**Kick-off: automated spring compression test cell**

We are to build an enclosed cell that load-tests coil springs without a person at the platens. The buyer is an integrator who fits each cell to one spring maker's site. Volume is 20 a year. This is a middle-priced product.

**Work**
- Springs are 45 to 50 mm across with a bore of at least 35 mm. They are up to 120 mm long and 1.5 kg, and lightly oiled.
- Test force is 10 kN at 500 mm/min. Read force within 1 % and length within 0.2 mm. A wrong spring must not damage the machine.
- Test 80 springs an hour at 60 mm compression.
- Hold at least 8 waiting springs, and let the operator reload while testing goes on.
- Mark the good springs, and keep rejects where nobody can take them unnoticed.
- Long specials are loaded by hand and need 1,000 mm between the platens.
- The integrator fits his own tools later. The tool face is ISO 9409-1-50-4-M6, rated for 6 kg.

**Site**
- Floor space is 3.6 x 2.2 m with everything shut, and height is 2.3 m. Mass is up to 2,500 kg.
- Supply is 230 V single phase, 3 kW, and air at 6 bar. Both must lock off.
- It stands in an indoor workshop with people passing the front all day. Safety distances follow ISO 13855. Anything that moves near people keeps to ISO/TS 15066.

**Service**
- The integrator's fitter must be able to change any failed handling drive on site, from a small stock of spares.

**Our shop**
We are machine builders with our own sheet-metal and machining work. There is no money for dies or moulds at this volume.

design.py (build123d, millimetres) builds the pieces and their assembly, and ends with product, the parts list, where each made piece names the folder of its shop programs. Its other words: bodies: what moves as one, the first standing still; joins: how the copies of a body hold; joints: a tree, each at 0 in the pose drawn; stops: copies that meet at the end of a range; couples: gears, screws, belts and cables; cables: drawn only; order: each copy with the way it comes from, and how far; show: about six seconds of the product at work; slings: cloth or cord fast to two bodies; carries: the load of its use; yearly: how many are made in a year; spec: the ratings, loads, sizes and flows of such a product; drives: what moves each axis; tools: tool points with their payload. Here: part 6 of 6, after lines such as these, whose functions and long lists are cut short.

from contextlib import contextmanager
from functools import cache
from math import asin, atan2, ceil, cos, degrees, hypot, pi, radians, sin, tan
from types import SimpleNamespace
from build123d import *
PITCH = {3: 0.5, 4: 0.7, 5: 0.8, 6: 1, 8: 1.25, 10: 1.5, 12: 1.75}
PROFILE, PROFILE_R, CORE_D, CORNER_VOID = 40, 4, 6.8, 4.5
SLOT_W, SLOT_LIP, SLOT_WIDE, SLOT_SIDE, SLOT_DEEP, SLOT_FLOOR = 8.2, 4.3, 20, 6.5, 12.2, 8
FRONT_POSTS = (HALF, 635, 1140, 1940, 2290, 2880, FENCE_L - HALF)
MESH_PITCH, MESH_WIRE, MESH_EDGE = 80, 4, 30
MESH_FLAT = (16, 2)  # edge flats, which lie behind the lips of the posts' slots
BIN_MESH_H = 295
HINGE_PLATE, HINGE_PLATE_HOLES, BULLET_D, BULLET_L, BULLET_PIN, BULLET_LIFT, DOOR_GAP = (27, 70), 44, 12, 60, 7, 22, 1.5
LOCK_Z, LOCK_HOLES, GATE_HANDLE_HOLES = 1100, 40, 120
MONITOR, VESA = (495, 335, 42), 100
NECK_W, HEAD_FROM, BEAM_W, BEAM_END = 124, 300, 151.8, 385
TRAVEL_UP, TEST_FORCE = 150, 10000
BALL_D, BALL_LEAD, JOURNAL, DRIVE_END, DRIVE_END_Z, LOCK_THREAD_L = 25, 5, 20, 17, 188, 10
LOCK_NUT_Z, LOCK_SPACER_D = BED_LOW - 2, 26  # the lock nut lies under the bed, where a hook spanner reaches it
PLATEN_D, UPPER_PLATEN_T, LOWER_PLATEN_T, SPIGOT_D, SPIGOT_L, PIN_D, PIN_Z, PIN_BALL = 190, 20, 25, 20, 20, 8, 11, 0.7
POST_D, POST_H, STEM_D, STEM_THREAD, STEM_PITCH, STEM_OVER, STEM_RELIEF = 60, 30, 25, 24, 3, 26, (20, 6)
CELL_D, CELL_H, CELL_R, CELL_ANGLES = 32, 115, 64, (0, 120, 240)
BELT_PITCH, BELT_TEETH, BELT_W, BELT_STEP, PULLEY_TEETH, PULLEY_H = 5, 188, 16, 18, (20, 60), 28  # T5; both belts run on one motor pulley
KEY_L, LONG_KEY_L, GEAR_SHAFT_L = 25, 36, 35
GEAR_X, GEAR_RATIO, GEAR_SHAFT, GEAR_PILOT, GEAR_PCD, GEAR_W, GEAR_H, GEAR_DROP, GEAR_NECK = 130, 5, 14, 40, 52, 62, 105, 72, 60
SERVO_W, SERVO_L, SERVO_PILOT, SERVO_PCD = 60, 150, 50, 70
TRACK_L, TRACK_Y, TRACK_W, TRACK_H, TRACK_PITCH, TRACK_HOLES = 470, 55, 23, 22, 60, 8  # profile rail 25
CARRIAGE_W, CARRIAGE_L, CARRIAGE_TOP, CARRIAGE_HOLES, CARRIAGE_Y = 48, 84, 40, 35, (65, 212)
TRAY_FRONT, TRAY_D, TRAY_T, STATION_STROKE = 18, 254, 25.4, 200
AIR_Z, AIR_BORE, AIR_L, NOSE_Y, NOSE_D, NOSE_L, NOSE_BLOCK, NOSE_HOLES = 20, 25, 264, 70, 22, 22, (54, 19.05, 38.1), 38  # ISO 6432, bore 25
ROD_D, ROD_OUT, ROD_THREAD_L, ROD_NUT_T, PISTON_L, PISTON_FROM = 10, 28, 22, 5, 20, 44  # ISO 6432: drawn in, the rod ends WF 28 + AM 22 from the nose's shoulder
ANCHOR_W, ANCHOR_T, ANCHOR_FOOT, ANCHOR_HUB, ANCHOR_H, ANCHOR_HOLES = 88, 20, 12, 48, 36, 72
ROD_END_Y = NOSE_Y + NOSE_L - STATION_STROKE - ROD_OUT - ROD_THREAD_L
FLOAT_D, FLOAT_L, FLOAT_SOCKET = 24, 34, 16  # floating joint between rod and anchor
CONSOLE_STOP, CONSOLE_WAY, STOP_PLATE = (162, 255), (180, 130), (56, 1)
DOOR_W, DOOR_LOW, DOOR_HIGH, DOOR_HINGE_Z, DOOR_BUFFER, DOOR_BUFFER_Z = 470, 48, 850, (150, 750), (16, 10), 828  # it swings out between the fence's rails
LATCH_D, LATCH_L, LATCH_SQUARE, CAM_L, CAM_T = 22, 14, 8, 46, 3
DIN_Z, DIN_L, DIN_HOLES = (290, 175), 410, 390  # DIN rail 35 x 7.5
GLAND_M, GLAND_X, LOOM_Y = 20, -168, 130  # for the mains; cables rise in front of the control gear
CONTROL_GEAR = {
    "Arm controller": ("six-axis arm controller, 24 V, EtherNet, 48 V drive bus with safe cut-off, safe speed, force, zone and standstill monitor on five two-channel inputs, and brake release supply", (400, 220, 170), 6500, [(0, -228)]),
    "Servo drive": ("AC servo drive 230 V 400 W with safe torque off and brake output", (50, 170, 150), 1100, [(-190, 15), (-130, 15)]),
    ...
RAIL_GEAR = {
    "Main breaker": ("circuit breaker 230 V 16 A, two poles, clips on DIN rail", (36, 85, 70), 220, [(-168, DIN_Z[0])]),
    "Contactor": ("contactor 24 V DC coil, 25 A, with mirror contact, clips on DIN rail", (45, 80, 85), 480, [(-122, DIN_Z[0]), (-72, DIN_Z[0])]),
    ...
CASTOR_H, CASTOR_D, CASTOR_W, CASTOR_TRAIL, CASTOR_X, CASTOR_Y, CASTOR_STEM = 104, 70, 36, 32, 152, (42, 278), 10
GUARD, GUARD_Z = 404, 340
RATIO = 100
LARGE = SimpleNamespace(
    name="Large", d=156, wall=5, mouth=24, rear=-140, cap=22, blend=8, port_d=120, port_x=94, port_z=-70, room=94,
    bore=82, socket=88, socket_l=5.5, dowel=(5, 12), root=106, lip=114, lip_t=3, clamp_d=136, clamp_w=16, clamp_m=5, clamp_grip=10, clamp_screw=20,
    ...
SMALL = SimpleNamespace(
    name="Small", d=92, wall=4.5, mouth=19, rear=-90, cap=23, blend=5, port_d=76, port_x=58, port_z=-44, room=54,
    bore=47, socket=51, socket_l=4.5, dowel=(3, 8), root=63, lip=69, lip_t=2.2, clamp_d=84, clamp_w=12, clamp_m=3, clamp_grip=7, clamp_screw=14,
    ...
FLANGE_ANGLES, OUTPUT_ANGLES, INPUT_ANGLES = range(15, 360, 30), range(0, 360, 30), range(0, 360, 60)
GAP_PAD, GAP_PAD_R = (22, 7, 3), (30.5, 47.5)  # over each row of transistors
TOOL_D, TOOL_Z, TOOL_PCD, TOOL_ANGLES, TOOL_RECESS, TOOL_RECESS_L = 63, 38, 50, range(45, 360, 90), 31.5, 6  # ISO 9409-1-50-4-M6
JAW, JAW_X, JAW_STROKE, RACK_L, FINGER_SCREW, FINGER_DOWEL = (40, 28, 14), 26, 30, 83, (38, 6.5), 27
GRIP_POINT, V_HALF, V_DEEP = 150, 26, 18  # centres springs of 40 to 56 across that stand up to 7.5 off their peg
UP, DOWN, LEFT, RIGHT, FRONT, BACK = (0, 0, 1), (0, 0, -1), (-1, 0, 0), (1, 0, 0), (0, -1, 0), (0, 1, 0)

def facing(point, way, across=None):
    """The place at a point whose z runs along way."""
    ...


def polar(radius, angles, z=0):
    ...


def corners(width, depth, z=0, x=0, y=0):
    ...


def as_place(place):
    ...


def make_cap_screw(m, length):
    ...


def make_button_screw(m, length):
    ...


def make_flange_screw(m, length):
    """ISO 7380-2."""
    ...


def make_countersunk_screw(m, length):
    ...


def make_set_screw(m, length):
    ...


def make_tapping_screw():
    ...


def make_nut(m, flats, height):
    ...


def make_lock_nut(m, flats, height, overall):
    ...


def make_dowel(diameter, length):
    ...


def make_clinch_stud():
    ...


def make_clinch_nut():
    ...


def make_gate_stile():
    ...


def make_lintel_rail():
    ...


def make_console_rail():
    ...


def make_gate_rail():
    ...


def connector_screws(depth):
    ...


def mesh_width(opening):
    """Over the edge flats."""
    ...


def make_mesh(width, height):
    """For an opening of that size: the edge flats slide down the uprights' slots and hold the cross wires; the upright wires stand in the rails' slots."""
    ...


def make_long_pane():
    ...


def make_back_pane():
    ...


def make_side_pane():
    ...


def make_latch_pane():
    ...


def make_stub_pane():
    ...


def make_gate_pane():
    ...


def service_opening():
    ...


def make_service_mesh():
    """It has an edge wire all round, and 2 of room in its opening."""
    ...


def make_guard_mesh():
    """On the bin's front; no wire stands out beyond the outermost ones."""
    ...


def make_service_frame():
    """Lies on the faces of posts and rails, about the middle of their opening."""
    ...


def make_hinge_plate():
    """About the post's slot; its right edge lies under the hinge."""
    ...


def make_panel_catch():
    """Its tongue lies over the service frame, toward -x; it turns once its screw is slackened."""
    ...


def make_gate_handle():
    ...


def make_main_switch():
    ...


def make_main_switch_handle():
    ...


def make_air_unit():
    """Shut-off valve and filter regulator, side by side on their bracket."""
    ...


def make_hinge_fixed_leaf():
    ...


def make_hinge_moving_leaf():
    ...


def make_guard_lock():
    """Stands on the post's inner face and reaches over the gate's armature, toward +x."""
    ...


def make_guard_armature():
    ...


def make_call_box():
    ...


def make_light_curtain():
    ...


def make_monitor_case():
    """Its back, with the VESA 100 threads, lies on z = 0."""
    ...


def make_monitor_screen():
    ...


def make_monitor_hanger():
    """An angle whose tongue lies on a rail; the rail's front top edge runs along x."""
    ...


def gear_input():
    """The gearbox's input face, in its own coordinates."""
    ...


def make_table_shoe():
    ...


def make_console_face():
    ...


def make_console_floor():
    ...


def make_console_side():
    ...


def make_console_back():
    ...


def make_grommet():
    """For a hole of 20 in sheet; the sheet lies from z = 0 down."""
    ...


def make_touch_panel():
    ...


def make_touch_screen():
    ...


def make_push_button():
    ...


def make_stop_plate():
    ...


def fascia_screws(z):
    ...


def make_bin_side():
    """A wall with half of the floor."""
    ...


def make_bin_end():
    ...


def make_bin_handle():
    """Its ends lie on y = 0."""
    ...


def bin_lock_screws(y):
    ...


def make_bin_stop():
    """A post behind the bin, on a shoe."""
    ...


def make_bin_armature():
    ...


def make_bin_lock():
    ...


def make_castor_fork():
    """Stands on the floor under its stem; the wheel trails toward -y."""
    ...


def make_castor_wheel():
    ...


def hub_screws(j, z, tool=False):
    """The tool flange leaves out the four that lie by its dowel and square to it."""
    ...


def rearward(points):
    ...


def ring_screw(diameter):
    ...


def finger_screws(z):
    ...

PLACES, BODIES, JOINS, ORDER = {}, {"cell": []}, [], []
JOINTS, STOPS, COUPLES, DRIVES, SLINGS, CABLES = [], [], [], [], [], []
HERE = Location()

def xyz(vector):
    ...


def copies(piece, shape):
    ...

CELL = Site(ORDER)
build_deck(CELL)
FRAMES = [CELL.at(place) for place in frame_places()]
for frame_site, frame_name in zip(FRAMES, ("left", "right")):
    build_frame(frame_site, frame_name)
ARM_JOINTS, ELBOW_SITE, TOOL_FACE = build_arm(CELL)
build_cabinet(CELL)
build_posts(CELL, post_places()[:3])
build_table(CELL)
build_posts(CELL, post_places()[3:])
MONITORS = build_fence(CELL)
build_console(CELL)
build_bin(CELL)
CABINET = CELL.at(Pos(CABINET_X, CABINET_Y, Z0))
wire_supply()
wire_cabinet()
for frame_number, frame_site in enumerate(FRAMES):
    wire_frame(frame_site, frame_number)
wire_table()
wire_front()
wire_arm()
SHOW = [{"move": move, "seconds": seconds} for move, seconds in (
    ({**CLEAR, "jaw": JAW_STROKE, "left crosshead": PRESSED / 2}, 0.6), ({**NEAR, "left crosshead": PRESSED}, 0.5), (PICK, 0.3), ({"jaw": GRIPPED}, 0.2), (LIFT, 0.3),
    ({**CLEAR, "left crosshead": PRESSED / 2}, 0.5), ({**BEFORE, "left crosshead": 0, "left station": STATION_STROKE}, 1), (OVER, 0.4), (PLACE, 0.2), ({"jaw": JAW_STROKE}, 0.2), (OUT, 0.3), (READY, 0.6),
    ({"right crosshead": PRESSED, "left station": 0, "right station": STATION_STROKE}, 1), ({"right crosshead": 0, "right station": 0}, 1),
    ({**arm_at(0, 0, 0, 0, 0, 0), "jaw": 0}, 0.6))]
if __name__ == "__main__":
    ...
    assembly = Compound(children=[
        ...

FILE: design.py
        *copies("Monitor case", make_monitor_case()),  # Monitor case
        *copies("Monitor screen", make_monitor_screen()),  # Monitor screen
        *copies("Monitor hanger", make_monitor_hanger()),  # Monitor hanger
        *copies("Mesh 575 x 365", make_mesh(575, 365)),  # Mesh 575 x 365
        *copies("Mesh 465 x 365", make_mesh(465, 365)),  # Mesh 465 x 365
        *copies("Mesh 310 x 365", make_mesh(310, 365)),  # Mesh 310 x 365
        *copies("Mesh 1440 x 365", make_mesh(1440, 365)),  # Mesh 1440 x 365
        *copies("Mesh 710 x 365", make_mesh(710, 365)),  # Mesh 710 x 365
        *copies("Mesh 690 x 365", make_mesh(690, 365)),  # Mesh 690 x 365
        *copies("Console rail", make_console_rail()),  # Console rail
        *copies("Mesh 575 x 395", make_mesh(575, 395)),  # Mesh 575 x 395
        *copies("Mesh 465 x 395", make_mesh(465, 395)),  # Mesh 465 x 395
        *copies("Mesh 310 x 395", make_mesh(310, 395)),  # Mesh 310 x 395
        *copies("Mesh 1440 x 395", make_mesh(1440, 395)),  # Mesh 1440 x 395
        *copies("Mesh 710 x 395", make_mesh(710, 395)),  # Mesh 710 x 395
        *copies("Mesh 690 x 395", make_mesh(690, 395)),  # Mesh 690 x 395
        *copies("Lintel rail", make_lintel_rail()),  # Lintel rail
        *copies("Light curtain", make_light_curtain()),  # Light curtain
        *copies("Call box", make_call_box()),  # Call box
        *copies("Guard lock", make_guard_lock()),  # Guard lock
        *copies("Gate stile", make_gate_stile()),  # Gate stile
        *copies("Gate rail", make_gate_rail()),  # Gate rail
        *copies("Mesh 460 x 865", make_mesh(460, 865)),  # Mesh 460 x 865
        *copies("Mesh 460 x 395", make_mesh(460, 395)),  # Mesh 460 x 395
        *copies("Guard armature", make_guard_armature()),  # Guard armature
        *copies("Gate handle", make_gate_handle()),  # Gate handle
        *copies("Hinge fixed leaf", make_hinge_fixed_leaf()),  # Hinge fixed leaf
        *copies("Hinge moving leaf", make_hinge_moving_leaf()),  # Hinge moving leaf
        *copies("Service frame", make_service_frame()),  # Service frame
        *copies("Mesh 575 x 820", make_service_mesh()),  # Mesh 575 x 820
        *copies("Hinge plate", make_hinge_plate()),  # Hinge plate
        *copies("Panel catch", make_panel_catch()),  # Panel catch
        *copies("Air unit", make_air_unit()),  # Air unit
        *copies("Main switch", make_main_switch()),  # Main switch
        *copies("Main switch handle", make_main_switch_handle()),  # Main switch handle
        *copies("Long pane", make_long_pane()),  # Long pane
        *copies("Back pane", make_back_pane()),  # Back pane
        *copies("Side pane", make_side_pane()),  # Side pane
        *copies("Latch pane", make_latch_pane()),  # Latch pane
        *copies("Stub pane", make_stub_pane()),  # Stub pane
        *copies("Gate pane", make_gate_pane()),  # Gate pane
        *copies("Console floor", make_console_floor()),  # Console floor
        *copies("Console face", make_console_face()),  # Console face
        *copies("Console side", make_console_side()),  # Console side
        *copies("Push button", make_push_button()),  # Push button
        *copies("Stop plate", make_stop_plate()),  # Stop plate
        *copies("Touch panel", make_touch_panel()),  # Touch panel
        *copies("Touch screen", make_touch_screen()),  # Touch screen
        *copies("Console back", make_console_back()),  # Console back
        *copies("Grommet", make_grommet()),  # Grommet
        *copies("Bin stop", make_bin_stop()),  # Bin stop
        *copies("Bin stop shoe", make_table_shoe()),  # Bin stop shoe
        *copies("Bin lock", make_bin_lock()),  # Bin lock
        *copies("Bin side", make_bin_side()),  # Bin side
        *copies("Bin end", make_bin_end()),  # Bin end
        *copies("Bin armature", make_bin_armature()),  # Bin armature
        *copies("Guard mesh", make_guard_mesh()),  # Guard mesh
        *copies("Bin handle", make_bin_handle()),  # Bin handle
        *copies("Castor fork", make_castor_fork()),  # Castor fork
        *copies("Castor wheel", make_castor_wheel()),  # Castor wheel
        *copies("Button screw M3x8", make_button_screw(3, 8)),  # Button screw M3x8
        *copies("Button screw M4x8", make_button_screw(4, 8)),  # Button screw M4x8
        *copies("Button screw M4x12", make_button_screw(4, 12)),  # Button screw M4x12
        *copies("Button screw M5x10", make_button_screw(5, 10)),  # Button screw M5x10
        *copies("Button screw M6x8", make_button_screw(6, 8)),  # Button screw M6x8
        *copies("Button screw M6x16", make_button_screw(6, 16)),  # Button screw M6x16
        *copies("Button screw M6x20", make_button_screw(6, 20)),  # Button screw M6x20
        *copies("Button screw M6x50", make_button_screw(6, 50)),  # Button screw M6x50
        *copies("Button screw M8x20", make_button_screw(8, 20)),  # Button screw M8x20
        *copies("Button screw M8x60", make_button_screw(8, 60)),  # Button screw M8x60
        *copies("Cap screw M3x6", make_cap_screw(3, 6)),  # Cap screw M3x6
        *copies("Cap screw M3x8", make_cap_screw(3, 8)),  # Cap screw M3x8
        *copies("Cap screw M3x12", make_cap_screw(3, 12)),  # Cap screw M3x12
        *copies("Cap screw M3x14", make_cap_screw(3, 14)),  # Cap screw M3x14
        *copies("Cap screw M3x16", make_cap_screw(3, 16)),  # Cap screw M3x16
        *copies("Cap screw M3x20", make_cap_screw(3, 20)),  # Cap screw M3x20
        *copies("Cap screw M3x25", make_cap_screw(3, 25)),  # Cap screw M3x25
        *copies("Cap screw M4x8", make_cap_screw(4, 8)),  # Cap screw M4x8
        *copies("Cap screw M4x10", make_cap_screw(4, 10)),  # Cap screw M4x10
        *copies("Cap screw M4x16", make_cap_screw(4, 16)),  # Cap screw M4x16
        *copies("Cap screw M4x35", make_cap_screw(4, 35)),  # Cap screw M4x35
        *copies("Cap screw M5x20", make_cap_screw(5, 20)),  # Cap screw M5x20
        *copies("Cap screw M5x30", make_cap_screw(5, 30)),  # Cap screw M5x30
        *copies("Cap screw M6x16", make_cap_screw(6, 16)),  # Cap screw M6x16
        *copies("Cap screw M6x20", make_cap_screw(6, 20)),  # Cap screw M6x20
        *copies("Cap screw M6x25", make_cap_screw(6, 25)),  # Cap screw M6x25
        *copies("Cap screw M6x30", make_cap_screw(6, 30)),  # Cap screw M6x30
        *copies("Cap screw M8x20", make_cap_screw(8, 20)),  # Cap screw M8x20
        *copies("Cap screw M8x25", make_cap_screw(8, 25)),  # Cap screw M8x25
        *copies("Cap screw M8x50", make_cap_screw(8, 50)),  # Cap screw M8x50
        *copies("Cap screw M8x65", make_cap_screw(8, 65)),  # Cap screw M8x65
        *copies("Cap screw M8x100", make_cap_screw(8, 100)),  # Cap screw M8x100
        *copies("Cap screw M12x35", make_cap_screw(12, 35)),  # Cap screw M12x35
        *copies("Cap screw M12x40", make_cap_screw(12, 40)),  # Cap screw M12x40
        *copies("Cap screw M12x55", make_cap_screw(12, 55)),  # Cap screw M12x55
        *copies("Cap screw M12x100", make_cap_screw(12, 100)),  # Cap screw M12x100
        *copies("Clinch nut M6", make_clinch_nut()),  # Clinch nut M6
        *copies("Clinch stud M6x16", make_clinch_stud()),  # Clinch stud M6x16
        *copies("Countersunk screw M5x12", make_countersunk_screw(5, 12)),  # Countersunk screw M5x12
        *copies("Countersunk screw M5x20", make_countersunk_screw(5, 20)),  # Countersunk screw M5x20
        *copies("Countersunk screw M6x16", make_countersunk_screw(6, 16)),  # Countersunk screw M6x16
        *copies("Countersunk screw M8x30", make_countersunk_screw(8, 30)),  # Countersunk screw M8x30
        *copies("Countersunk screw M8x35", make_countersunk_screw(8, 35)),  # Countersunk screw M8x35
        *copies("Dowel 3x8", make_dowel(3, 8)),  # Dowel 3x8
        *copies("Dowel 3x16", make_dowel(3, 16)),  # Dowel 3x16

        *copies("Dowel 5x12", make_dowel(5, 12)),  # Dowel 5x12
        *copies("Dowel 5x16", make_dowel(5, 16)),  # Dowel 5x16
        *copies("Dowel 6x16", make_dowel(6, 16)),  # Dowel 6x16
        *copies("Dowel 6x20", make_dowel(6, 20)),  # Dowel 6x20
        *copies("Dowel 8x24", make_dowel(8, 24)),  # Dowel 8x24
        *copies("Flange screw M6x12", make_flange_screw(6, 12)),  # Flange screw M6x12
        *copies("Lock nut M10", make_lock_nut(10, 16, 8.4, 11.4)),  # Lock nut M10
        *copies("Nut M6", make_nut(6, 10, 5.2)),  # Nut M6
        *copies("Nut M24", make_nut(24, 36, 21.5)),  # Nut M24
        *copies("Set screw M3x6", make_set_screw(3, 6)),  # Set screw M3x6
        *copies("Set screw M4x6", make_set_screw(4, 6)),  # Set screw M4x6
        *copies("Set screw M5x6", make_set_screw(5, 6)),  # Set screw M5x6
        *copies("Set screw M6x8", make_set_screw(6, 8)),  # Set screw M6x8
        *copies("Set screw M20x35", make_set_screw(20, 35)),  # Set screw M20x35
        *copies("Tapping screw 4.2x9.5", make_tapping_screw()),  # Tapping screw 4.2x9.5
    ])


# ======== The pieces

STEEL, SHEET_STEEL, ALUMINIUM, EXTRUDED, CAST = "mild steel S235", "steel DC01", "aluminium 6061-T6", "aluminium 6063-T6", "aluminium A356"  # the foundry brings its castings to T6
ORANGE, LILAC, BLUE, WHITE, MINT, GREEN = "#e8702a paint", "#e2bfe6 paint", "#0a8fe0 paint", "#eef1f3 paint", "#b4dcd2 paint", "#4f9a5c paint"
GREY, DARK, LIGHT, STRAW, LIME, RED = "#7d8583 paint", "#3d4244 paint", "#cfd6d6 paint", "#d9e29c paint", "#b9d896 paint", "#c4121f paint"
PIECES = {}


def made(material, finish, *names):
    PIECES.update({name: {"folder": name.lower().replace(" ", "_"), "material": material, "finish": finish} for name in names})


def bought(name, unit, finish, grams, *threads, material="steel", **words):
    PIECES[name] = {"bought": unit, "finish": finish, "material": material, "grams": grams, **({"threads": sum(threads, [])} if threads else {}), **words}


def thread(diameter, places, depth, pitch=None, male=False):
    """Threads that run from each place down its z."""
    return [{"male": male, "d": diameter, "pitch": pitch or PITCH[diameter], "from": xyz(place.position), "to": xyz((place * Pos(0, 0, -depth)).position)} for place in map(as_place, places)]


def both_sizes(*pieces):
    return [f"{j.name} {piece}" for j in (LARGE, SMALL) for piece in pieces]


made(STEEL, GREY, "Deck", "Long bearer", "End bearer", "Deck rib", "Deck hatch", "Foot pad", "Post foot", "Pedestal sole", "Pedestal tube", "Pedestal top")
made(SHEET_STEEL, GREY, "Deck pan")
made(STEEL, ORANGE, "Service frame", "Hinge plate")
made(EXTRUDED, ORANGE, "Post", "Corner post", "Cabinet rail", "Bin rail", "Lintel rail", "Console rail", "Latch rail", "Stub rail", "Side rail", "Long rail", "Back rail")
made(EXTRUDED, LILAC, "Gate stile", "Gate rail")
made(EXTRUDED, GREEN, "Portal leg", "Portal beam")
made(STEEL, DARK, "Monitor hanger", "Bin stop", "Bin stop shoe", "Frame sole", "Frame plinth", "Frame leg", "Table top", "Motor plate", "Motor spacer")
PIECES["Bin stop shoe"]["folder"] = "table_shoe"
made(STEEL, WHITE, "Bed", "Crosshead", "Crosshead keel")
made(STEEL, "blackened steel", "Column foot", "Stop sleeve", "Bearing spacer")
made("hardened shaft steel", "steel", "Guide column")
made("phosphor bronze", "bronze", "Guide bush")
made("alloy steel 42CrMo4", "blackened steel", "Overload post")
made("alloy steel 42CrMo4", "steel", "Lower platen")
made("alloy steel 42CrMo4", "#17a08c paint", "Upper platen")
made(SHEET_STEEL, "#17a08c paint", "Platen sleeve", "Sleeve collar")
made(SHEET_STEEL, BLUE, "Frame skirt", "Frame end panel", "Column cover", "Column panel", "Cabinet shell", "Cabinet roof", "Cabinet front", "Cabinet door")
made(STEEL, BLUE, "Cabinet floor")
made(ALUMINIUM, WHITE, "Top beam", "Column cap", "Lamp cap", "Beam cover")
made(ALUMINIUM, "aluminium", "Sensor strip", "Nose block", "Arm foot", "Tool flange", "Heat block", *both_sizes("motor sleeve", "hub"))
made(STEEL, MINT, "Table shoe", "Table leg", "Long table tube", "Side stretcher", "Side apron")
made(ALUMINIUM, STRAW, "Narrow tray", "Wide tray", "Narrow shelf", "Wide shelf", "Gripper adapter", "Finger")
made(ALUMINIUM, "#969ca0 paint", "Peg pad")
made(ALUMINIUM, "#6b4a2b paint", "Cheek")
made(ALUMINIUM, "#e3e23c paint", "Rod anchor")
PIECES["Rod anchor"]["threads"] = thread(ROD_D, [facing((0, ANCHOR_T / 2, AIR_Z), BACK)], ANCHOR_T, 1.25)
made("aluminium 7075-T6", "aluminium", *both_sizes("rotor shaft", "clamp half"))
made("stainless steel 304", "stainless steel", "Peg", "Locator")
made(SHEET_STEEL, LIGHT, "Console face", "Console floor", "Console side", "Console back", "Fascia")
made("galvanised steel DX51D", "zinc steel", "Back plate")
made(SHEET_STEEL, LIME, "Bin side", "Bin end")
made(STEEL, LIME, "Bin armature")
made(STEEL, "#8b9092 paint", "Bin handle")
made(CAST, RED, *both_sizes("housing"))
made(CAST, "#b9bdc0 paint", "Upper arm", "Elbow", "Forearm")
made("stainless steel 304", "stainless steel", *both_sizes("cable tube"))
made("ASA", "#9a9ea2 plastic", *both_sizes("cap"))
made("PC", "clear", "Long pane", "Back pane", "Side pane", "Latch pane", "Stub pane", "Gate pane")
made("FR4", "green", "Load cell board", *both_sizes("driver board"))

MESH = f"welded wire mesh panel {MESH_PITCH} x {MESH_PITCH} x {MESH_WIRE}"
STANDARDS = {"Cap screw": "ISO4762", "Button screw": "ISO7380", "Countersunk screw": "ISO10642", "Set screw": "ISO4026", "Tapping screw": "TAPPING", "Dowel": "ISO2338", "Nut": "ISO4032", "Lock nut": "ISO7040",
             "Clinch nut": "CLINCH", "Clinch stud": "STUD"}
for piece_name in PLACES:
    kind, _, size = piece_name.rpartition(" ")
    if kind in STANDARDS:
        PIECES[piece_name] = {"bought": f"{STANDARDS[kind]} {size}"}
    elif kind == "Standoff":
        length = int(size.split("x")[1])
        bought(piece_name, f"hexagon standoff {size}, male and female", "brass", round(length / 5), thread(3, [HERE], 5, male=True), thread(3, [(0, 0, length)], 7), material="brass")
    elif kind == "Duct bush":
        bought(piece_name, f"ribbed cable bush for a hole of {size}", "black plastic", int(size) // 6, material="PA6")
    elif piece_name.startswith("Mesh"):
        width, height = map(int, piece_name.split()[1::2])
        bought(piece_name, f"{MESH}, {mesh_width(width):g} over its edge flats {MESH_FLAT[0]} x {MESH_FLAT[1]}, {height + 2 * SLOT_DEEP - 0.1:g} high", "zinc steel", round(2 * width * height / MESH_PITCH * 0.1 + height / 2))

bought("Mesh 575 x 820", "{}, {:g} x {:g} over its edge wires".format(MESH, *(size - 4 for size in service_opening())), "zinc steel", 1430)
bought("Bin mesh", f"{MESH}, {mesh_width(FRONT_POSTS[2] - FRONT_POSTS[1] - PROFILE):g} over its edge flats {MESH_FLAT[0]} x {MESH_FLAT[1]}, {BIN_MESH_H + SLOT_DEEP - 0.1:g} high", "zinc steel", 500)
bought("Guard mesh", f"{MESH}, {GUARD} x {GUARD}, trimmed flush", "zinc steel", 480)
for half_name, grams in (("lower", 32), ("upper", 19)):
    bought(f"Bullet hinge {half_name} half", f"lift-off barrel hinge for welding, {BULLET_D} across, {BULLET_L} long, with brass washer, for doors to 30 kg", "zinc steel", grams, material=STEEL)
bought("Panel catch", "turn catch for guard panels 5 thick, for a screw M6", ORANGE, 22, material="zinc")
bought("Gate handle", f"bridge handle for 40 mm profile, {GATE_HANDLE_HOLES} between holes", "#e2bfe6 plastic", 60, material="PA6-GF30")
bought("Main switch", "enclosed main switch 230 V 25 A, two poles, with 30 mA residual current trip, for a padlock", "#f0c418 plastic", 520, material="PC")
bought("Main switch handle", PIECES["Main switch"]["bought"], "red plastic", 30, material="PC")
bought("Air unit", "air service unit G1/4: venting shut-off valve for a padlock, filter with drain, regulator locked at 1.5 bar", "#b8bcbf plastic", 480, material="aluminium")
bought("Flange screw M6x12", "button head screw with collar ISO 7380-2 M6x12", "zinc steel", 4, thread(6, [HERE], 12, male=True))
bought("Corner connector", "inner corner connector for 40 mm profile, slot 8", "zinc steel", 28, thread(6, connector_screws(SLOT_LIP - 1.2), 7.6))
bought("Slot nut", "slot nut M6 with spring ball, slot 8", "zinc steel", 10, thread(6, [(0, 0, 1.2)], 7.6))
for leaf in ("Hinge fixed leaf", "Hinge moving leaf"):
    bought(leaf, "profile hinge 60 x 70, 180 degrees", LILAC, 70, material="zinc")
bought("Guard lock", "magnetic guard lock 24 V 6 W, 500 N, with a permanent magnet catch of 30 N and coded safety sensor", "#f0c418 plastic", 450, material="PA6-GF30")
bought("Guard armature", "armature plate for magnetic guard lock", "zinc steel", 95)
bought("Bin lock", "magnetic guard lock 24 V 3 W, 150 N, with safety sensor", "#f0c418 plastic", 140, thread(4, bin_lock_screws(0), 12), material="PA6-GF30")
bought("Light curtain", "slim safety light curtain 24 V 4 W, type 4, 25 mm resolution, 560 high; emitter and receiver", ORANGE, 280, material="aluminium")
bought("Call box", "control station with two lit buttons, 24 V", "#14c4d8 plastic", 220, material="PC")
bought("Monitor case", "22 inch monitor 24 V 25 W, VESA 100", "#9aa2a4 plastic", 2400, thread(4, rearward(corners(VESA, VESA)), 9), material="ABS")
bought("Monitor screen", "22 inch monitor 24 V 25 W, VESA 100", "#eef3f2 plastic", 1200, material="glass")

bought("Ball screw", f"ball screw {BALL_D} x {BALL_LEAD} with flange nut, ends machined", "steel", 5900, thread(JOURNAL, [(0, 0, LOCK_NUT_Z + 2)], LOCK_THREAD_L + 2, 1, True))
bought("Ball nut", PIECES["Ball screw"]["bought"], "steel", 368)
bought("Screw lock nut", "bearing lock nut KM4, M20 x 1, self-locking", "steel", 20, thread(JOURNAL, [HERE], 6, 1))
for race, grams in (("outer", 150), ("inner", 70)):
    bought(f"Thrust bearing {race} ring", "angular contact bearing pair 7204 DB, 20 x 47 x 28", "steel", grams)
    PIECES[f"Top bearing {race} ring"] = {"bought": "BEARING 6004"}
    PIECES[f"Large rear bearing {race} ring"] = {"bought": "thin-section ball bearing 6806, 30 x 42 x 7", "finish": "steel", "material": "steel", "grams": grams / 9}
    PIECES[f"Small rear bearing {race} ring"] = {"bought": "BEARING 6803"}
    PIECES[f"Large tube bearing {race} ring"] = {"bought": "BEARING 6804"}
    bought(f"Small tube bearing {race} ring", "thin-section ball bearing 6701, 12 x 18 x 4", "steel", round(grams / 75))
bought("Key", f"parallel key DIN 6885 A 5 x 5 x {KEY_L}", "steel", 5)
bought("Long key", f"parallel key DIN 6885 A 5 x 5 x {LONG_KEY_L}", "steel", 7)
for piece_name, grams in (("Platen pin", 31), ("Platen pin ring", 1.5)):
    bought(piece_name, f"detent pin {PIN_D} x {POST_D} with ring, stainless, 30 kN double shear", "stainless steel", grams, material="stainless steel 304")
bought("Toothed belt", f"timing belt T5, {BELT_TEETH * BELT_PITCH} x {BELT_W}", "black rubber", 36, material="rubber")
for piece_name, teeth, width, bore, boss, grams in (("Motor pulley", PULLEY_TEETH[0], BELT_W + BELT_STEP, GEAR_SHAFT, 26, 70), ("Screw pulley", PULLEY_TEETH[1], BELT_W, DRIVE_END, 40, 390)):
    bought(piece_name, f"timing pulley T5, {teeth} teeth, for {width} of belt, bore {bore} with keyway", "aluminium", grams, thread(4, [facing((0, boss / 2, 4), BACK)], (boss - bore) / 2), material="aluminium")
GEARBOX = f"right-angle planetary gearbox, size 60, {GEAR_RATIO} to 1, 30 N m, shaft {GEAR_SHAFT} x {GEAR_SHAFT_L}"
bought("Gearbox case", GEARBOX, "aluminium", 1300, thread(5, polar(GEAR_PCD / 2, range(45, 360, 90)), 12), thread(4, [gear_input() * Pos(p) for p in polar(SERVO_PCD / 2, range(45, 360, 90))], 12), material="aluminium")
bought("Gearbox output", GEARBOX, "steel", 320)
bought("Gearbox input", GEARBOX, "steel", 130)
SERVO = "AC servo motor 230 V 400 W, 1.27 N m, 3000 rpm, with brake and encoder"
bought("Servo motor", SERVO, "black paint", 1300, material="aluminium")
bought("Servo rotor", SERVO, "steel", 450)
bought("Load cell", "column load cell 5 kN, 350 ohm, 2 mV/V", "stainless steel", 520, thread(8, [facing((0, 0, 0), DOWN), Pos(0, 0, CELL_H)], 16), material="stainless steel")
bought("Disc spring", "Belleville spring 50 x 25.4 x 3, 4.1 high when free, 11 kN as fitted", "blackened steel", 34, material="spring steel")
bought("Lamp body", "LED signal lamp 24 V 2 W, stud M12", "#c2189a plastic", 90, thread(12, [HERE], 12, male=True), material="ABS")
bought("Lamp lens", PIECES["Lamp body"]["bought"], "#4a48c8 plastic", 20, material="PC")
for piece_name, grams in (("Lower bellows", 240), ("Upper bellows", 55)):
    bought(piece_name, f"pleated way cover {NECK_W} wide, {piece_name.split()[0].lower()}", "black fabric", grams, material="fabric")
bought("Position sensor", "magnetostrictive position sensor 24 V, 1250 mm, SSI, far fixing hole slotted", "aluminium", 700, material="aluminium")
bought("Position magnet", "position magnet 20 x 20 x 3", "nickel", 9)
bought("Limit switch", "inductive limit switch 24 V, 8 mm range on any metal, normally closed", "#f0c418 plastic", 30, material="PBT-GF30")
bought("Stop station", "emergency stop station, two break contacts", "#f0c418 plastic", 130, material="PC")
bought("Stop station head", PIECES["Stop station"]["bought"], "red plastic", 20, material="PC")

bought("Profile rail", f"profile rail guide 25, {TRACK_L} long, two carriages", "steel", 1500)
bought("Carriage", PIECES["Profile rail"]["bought"], "steel", 510, thread(6, corners(CARRIAGE_HOLES, CARRIAGE_HOLES, CARRIAGE_TOP), 10))
CYLINDER = f"round air cylinder ISO 6432, {AIR_BORE} x {STATION_STROKE}, double acting, 1 to 10 bar, cushioned, with two-channel home switch"
bought("Air cylinder barrel", CYLINDER, "stainless steel", 330, thread(NOSE_D, [(0, 0, NOSE_L)], NOSE_L, 1.5, True), material="stainless steel")
bought("Air cylinder rod", CYLINDER, "#d0203c paint", 200, thread(ROD_D, [(0, 0, NOSE_Y + NOSE_L - ROD_END_Y)], ROD_THREAD_L, 1.25, True))
bought("Rod nut", "piston rod nut M10 x 1.25", "zinc steel", 7, thread(ROD_D, [(0, 0, ROD_NUT_T)], ROD_NUT_T, 1.25))
bought("Floating joint", "floating joint M10 x 1.25 for piston rods, 0.75 aside and 5 degrees", "zinc steel", 95, thread(ROD_D, [HERE], ANCHOR_T, 1.25, True), thread(ROD_D, [(0, 0, ROD_NUT_T + FLOAT_L)], FLOAT_SOCKET + 2, 1.25))
bought("Valve island", "valve island 24 V 6 W, RS-485: two direct-acting 5/3 valves, open in the middle, a monitored two-channel dump valve, and terminals for two home switches", "#b8bcbf plastic", 700, material="aluminium")
bought("Area scanner", "safety laser scanner 24 V 6 W, type 3, 270 degrees, 50 mm resolution, protective field to 5 m, on its bracket", "#f0c418 plastic", 600, material="PC")
bought("Marking head", "dot peen marking head 24 V 60 W", "#c5d65a paint", 3800, material="aluminium")
bought("Touch panel", "touch panel 10 inch, 24 V 12 W", "#39474a plastic", 1100, material="ABS")
bought("Touch screen", PIECES["Touch panel"]["bought"], "#cdeef5 plastic", 150, material="glass")
bought("Push button", "push button operator 22 mm", "#4a5052 plastic", 22, thread(22, [HERE], 16, 1, True), material="PA6")
bought("Stop button", "emergency stop operator 22 mm, turn to release", "#e0501a plastic", 40, thread(22, [HERE], 16, 1, True), material="PA6")
bought("Contact block", "contact block, two contacts, with ring nut for 22 mm operators, 24 V 3 A", "grey plastic", 30, thread(22, [HERE], 16, 1), material="PA6")
bought("Grommet", "rubber grommet 15 x 20", "black rubber", 3, material="rubber")
LATCH = "quarter-turn cabinet latch with lockable T-handle and spring detent"
bought("Door handle", LATCH, "#f1e6e0 plastic", 85, thread(6, rearward([(0, 0, 0.15 - LATCH_L - CAM_T)]), 12), material="zinc")
bought("Latch body", LATCH, "#0a8fe0 paint", 35, thread(LATCH_D, [HERE], LATCH_L, 1.5, True), material="zinc")
bought("Latch nut", "flat nut M22 x 1.5 for the cabinet latch", "zinc steel", 10, thread(LATCH_D, [(0, 0, 5)], 5, 1.5))
bought("Latch cam", f"cranked cam {CAM_L} for the cabinet latch", "zinc steel", 22)
PIECES["Door buffer"] = {"bought": "FOOT {}x{}".format(*DOOR_BUFFER)}
bought("Stop plate", f"yellow plate {STOP_PLATE[0]} x {STOP_PLATE[0]} for a 22 mm emergency stop", "#f0c418 plastic", 4, material="PC")
bought("Force display", "force indicator 24 V 3 W, RS-485", "#33383a plastic", 120, thread(3, fascia_screws(0)[:2], 7), material="ABS")
bought("Keypad", "keypad with ten keys, RS-485", "#4a5052 plastic", 140, thread(3, fascia_screws(0)[2:], 7), material="ABS")
bought("Fan", "filter fan 120 x 120 x 25, 24 V 4 W", "black plastic", 160, material="PBT-GF30")
bought("Cable gland", "cable gland M20 x 1.5, 6 to 12, with strain relief", "grey plastic", 12, thread(GLAND_M, [HERE], 8, 1.5, True), material="PA6")
bought("Earth lug", "ring terminal M6 for the earth wire", "tin", 1, material="copper")
bought("DIN rail", f"DIN rail 35 x 7.5, {DIN_L} long", "zinc steel", 135)
for piece_name, (unit, _, grams, _) in {**CONTROL_GEAR, **RAIL_GEAR}.items():
    bought(piece_name, unit, "#b8bcbf plastic", grams, material="PC-ABS")
CASTOR = f"swivel castor {CASTOR_D} with stem M10, 60 kg"
bought("Castor fork", CASTOR, "zinc steel", 230, thread(CASTOR_STEM, [(0, 0, CASTOR_H + 15)], 15, male=True))
bought("Castor wheel", CASTOR, "#c9ccd2 plastic", 130, material="PA6")

for size, gear_grams, motor_grams, torque, hold in ((LARGE, (1780, 2310, 270), (920, 370), 4.3, 5), (SMALL, (440, 450, 80), (138, 54), 0.5, 0.6)):
    unit = f"strain wave reducer, high-torque hollow unit {size.gear} with crossed roller bearing, {RATIO} to 1, {size.rated} N m on average, {size.peak} peak, bore {size.hollow}"
    bought(f"{size.name} reducer case", unit, "steel", gear_grams[0])
    bought(f"{size.name} reducer output", unit, "steel", gear_grams[1], thread(size.m, hub_screws(size, size.out), 2.5 * size.m))
    bought(f"{size.name} wave generator", unit, "steel", gear_grams[2], thread(size.in_m, rearward(polar(size.in_pcd / 2, INPUT_ANGLES, size.in_z)), -size.in_z - size.depth - 0.05))
    unit = f"frameless motor {size.stator} x {size.stack}, wound for 48 V and {4000 if size is SMALL else 3000} rpm, {torque} N m"
    bought(f"{size.name} stator", unit, "copper", motor_grams[0])
    bought(f"{size.name} rotor", unit, "nickel", motor_grams[1])
    unit = f"spring-applied brake {size.brake_d} x {size.brake_h}, 48 V, {hold} N m"
    bought(f"{size.name} brake body", unit, "zinc steel", size.brake_d ** 2 * size.brake_h // 250)
    bought(f"{size.name} brake disc", unit, "blackened steel", size.brake_d // 2)
    bought(f"{size.name} motor encoder ring", f"encoder magnet ring {size.ring_d} x {size.bearing[0] - 1}", "blackened steel", size.ring_d // 3)
    bought(f"{size.name} output encoder ring", f"absolute encoder magnet ring {size.ring_d} x {size.tube:.0f}, with hub", "blackened steel", size.ring_d * 2 // 3,
           thread(3, [ring_screw(size.ring_d)], (size.ring_d - size.tube) / 2))
    bought(f"{size.name} edge bush", f"ribbed cable bush for a bore of {size.tube_bore:.1f}", "black plastic", 1, material="PA6")
    bought(f"{size.name} seal", f"radial shaft seal {size.skirt} x {size.flange} x {size.seal_h}, NBR", "black rubber", size.skirt // 8, material="rubber NBR")
bought("Encoder reader", "off-axis magnetic encoder read head, 3.3 V, SPI", "black plastic", 1, material="PBT-GF30")
bought("Gap pad", f"self-adhesive thermal gap pad {GAP_PAD[0]} x {GAP_PAD[1]} x {GAP_PAD[2]}, insulating", "grey rubber", 1, material="silicone")
bought("Base socket", "panel socket M23, keyed, two contacts 30 A, earth and four signals, thread M20 x 1.5", "nickel", 55, thread(GLAND_M, [HERE], 9, 1.5, True), thread(23, [(0, 0, 22)], 11, 1, True), material="zinc")
bought("Base plug", "cable plug M23, keyed, two contacts 30 A, earth and four signals, with strain relief", "nickel", 95, thread(23, [(0, 0, 22)], 11, 1), material="zinc")
GRIPPER_UNIT = "servo parallel gripper: 48 V actuator with rack and pinion and brake, 140 N, 30 mm a jaw"
bought("Gripper body", GRIPPER_UNIT, "#a9b25a paint", 750, material="aluminium")
bought("Gripper jaw", GRIPPER_UNIT, "steel", 90, thread(5, finger_screws(JAW[2]), 11))

product = {
    "name": "Automated spring compression test cell",
    "yearly": 20,
    "pieces": PIECES,
    "bodies": BODIES,
    "joins": JOINS,
    "joints": JOINTS,
    "stops": STOPS,
    "couples": COUPLES,
    "drives": DRIVES,
    "slings": SLINGS,
    "tools": [{"on": "Gripper body-1", "at": TOOL_FACE.point(0, 0, GRIP_POINT), "payload_kg": 6}],  # the arm's rating, at which Arm controller keeps the upper arm at 45 degrees or steeper; the fingers hold springs of up to 1.5 kg
    "cables": CABLES,
    "order": ORDER,
    "show": SHOW,
    "carries": [{"on": [f"Lower platen-{k}"], "newtons": TEST_FORCE} for k in (1, 2)],
    "spec": {
        "grams": 2000000,
        "volts": 230,
        "watts": 3000,
        "mates": [["Tool flange-1", f"PCD {TOOL_PCD}"], ["Monitor hanger-1", f"VESA {VESA}"]],
        "loads": [{"on": "Upper platen-1", "newtons": TEST_FORCE, "way": UP}],
    },
}
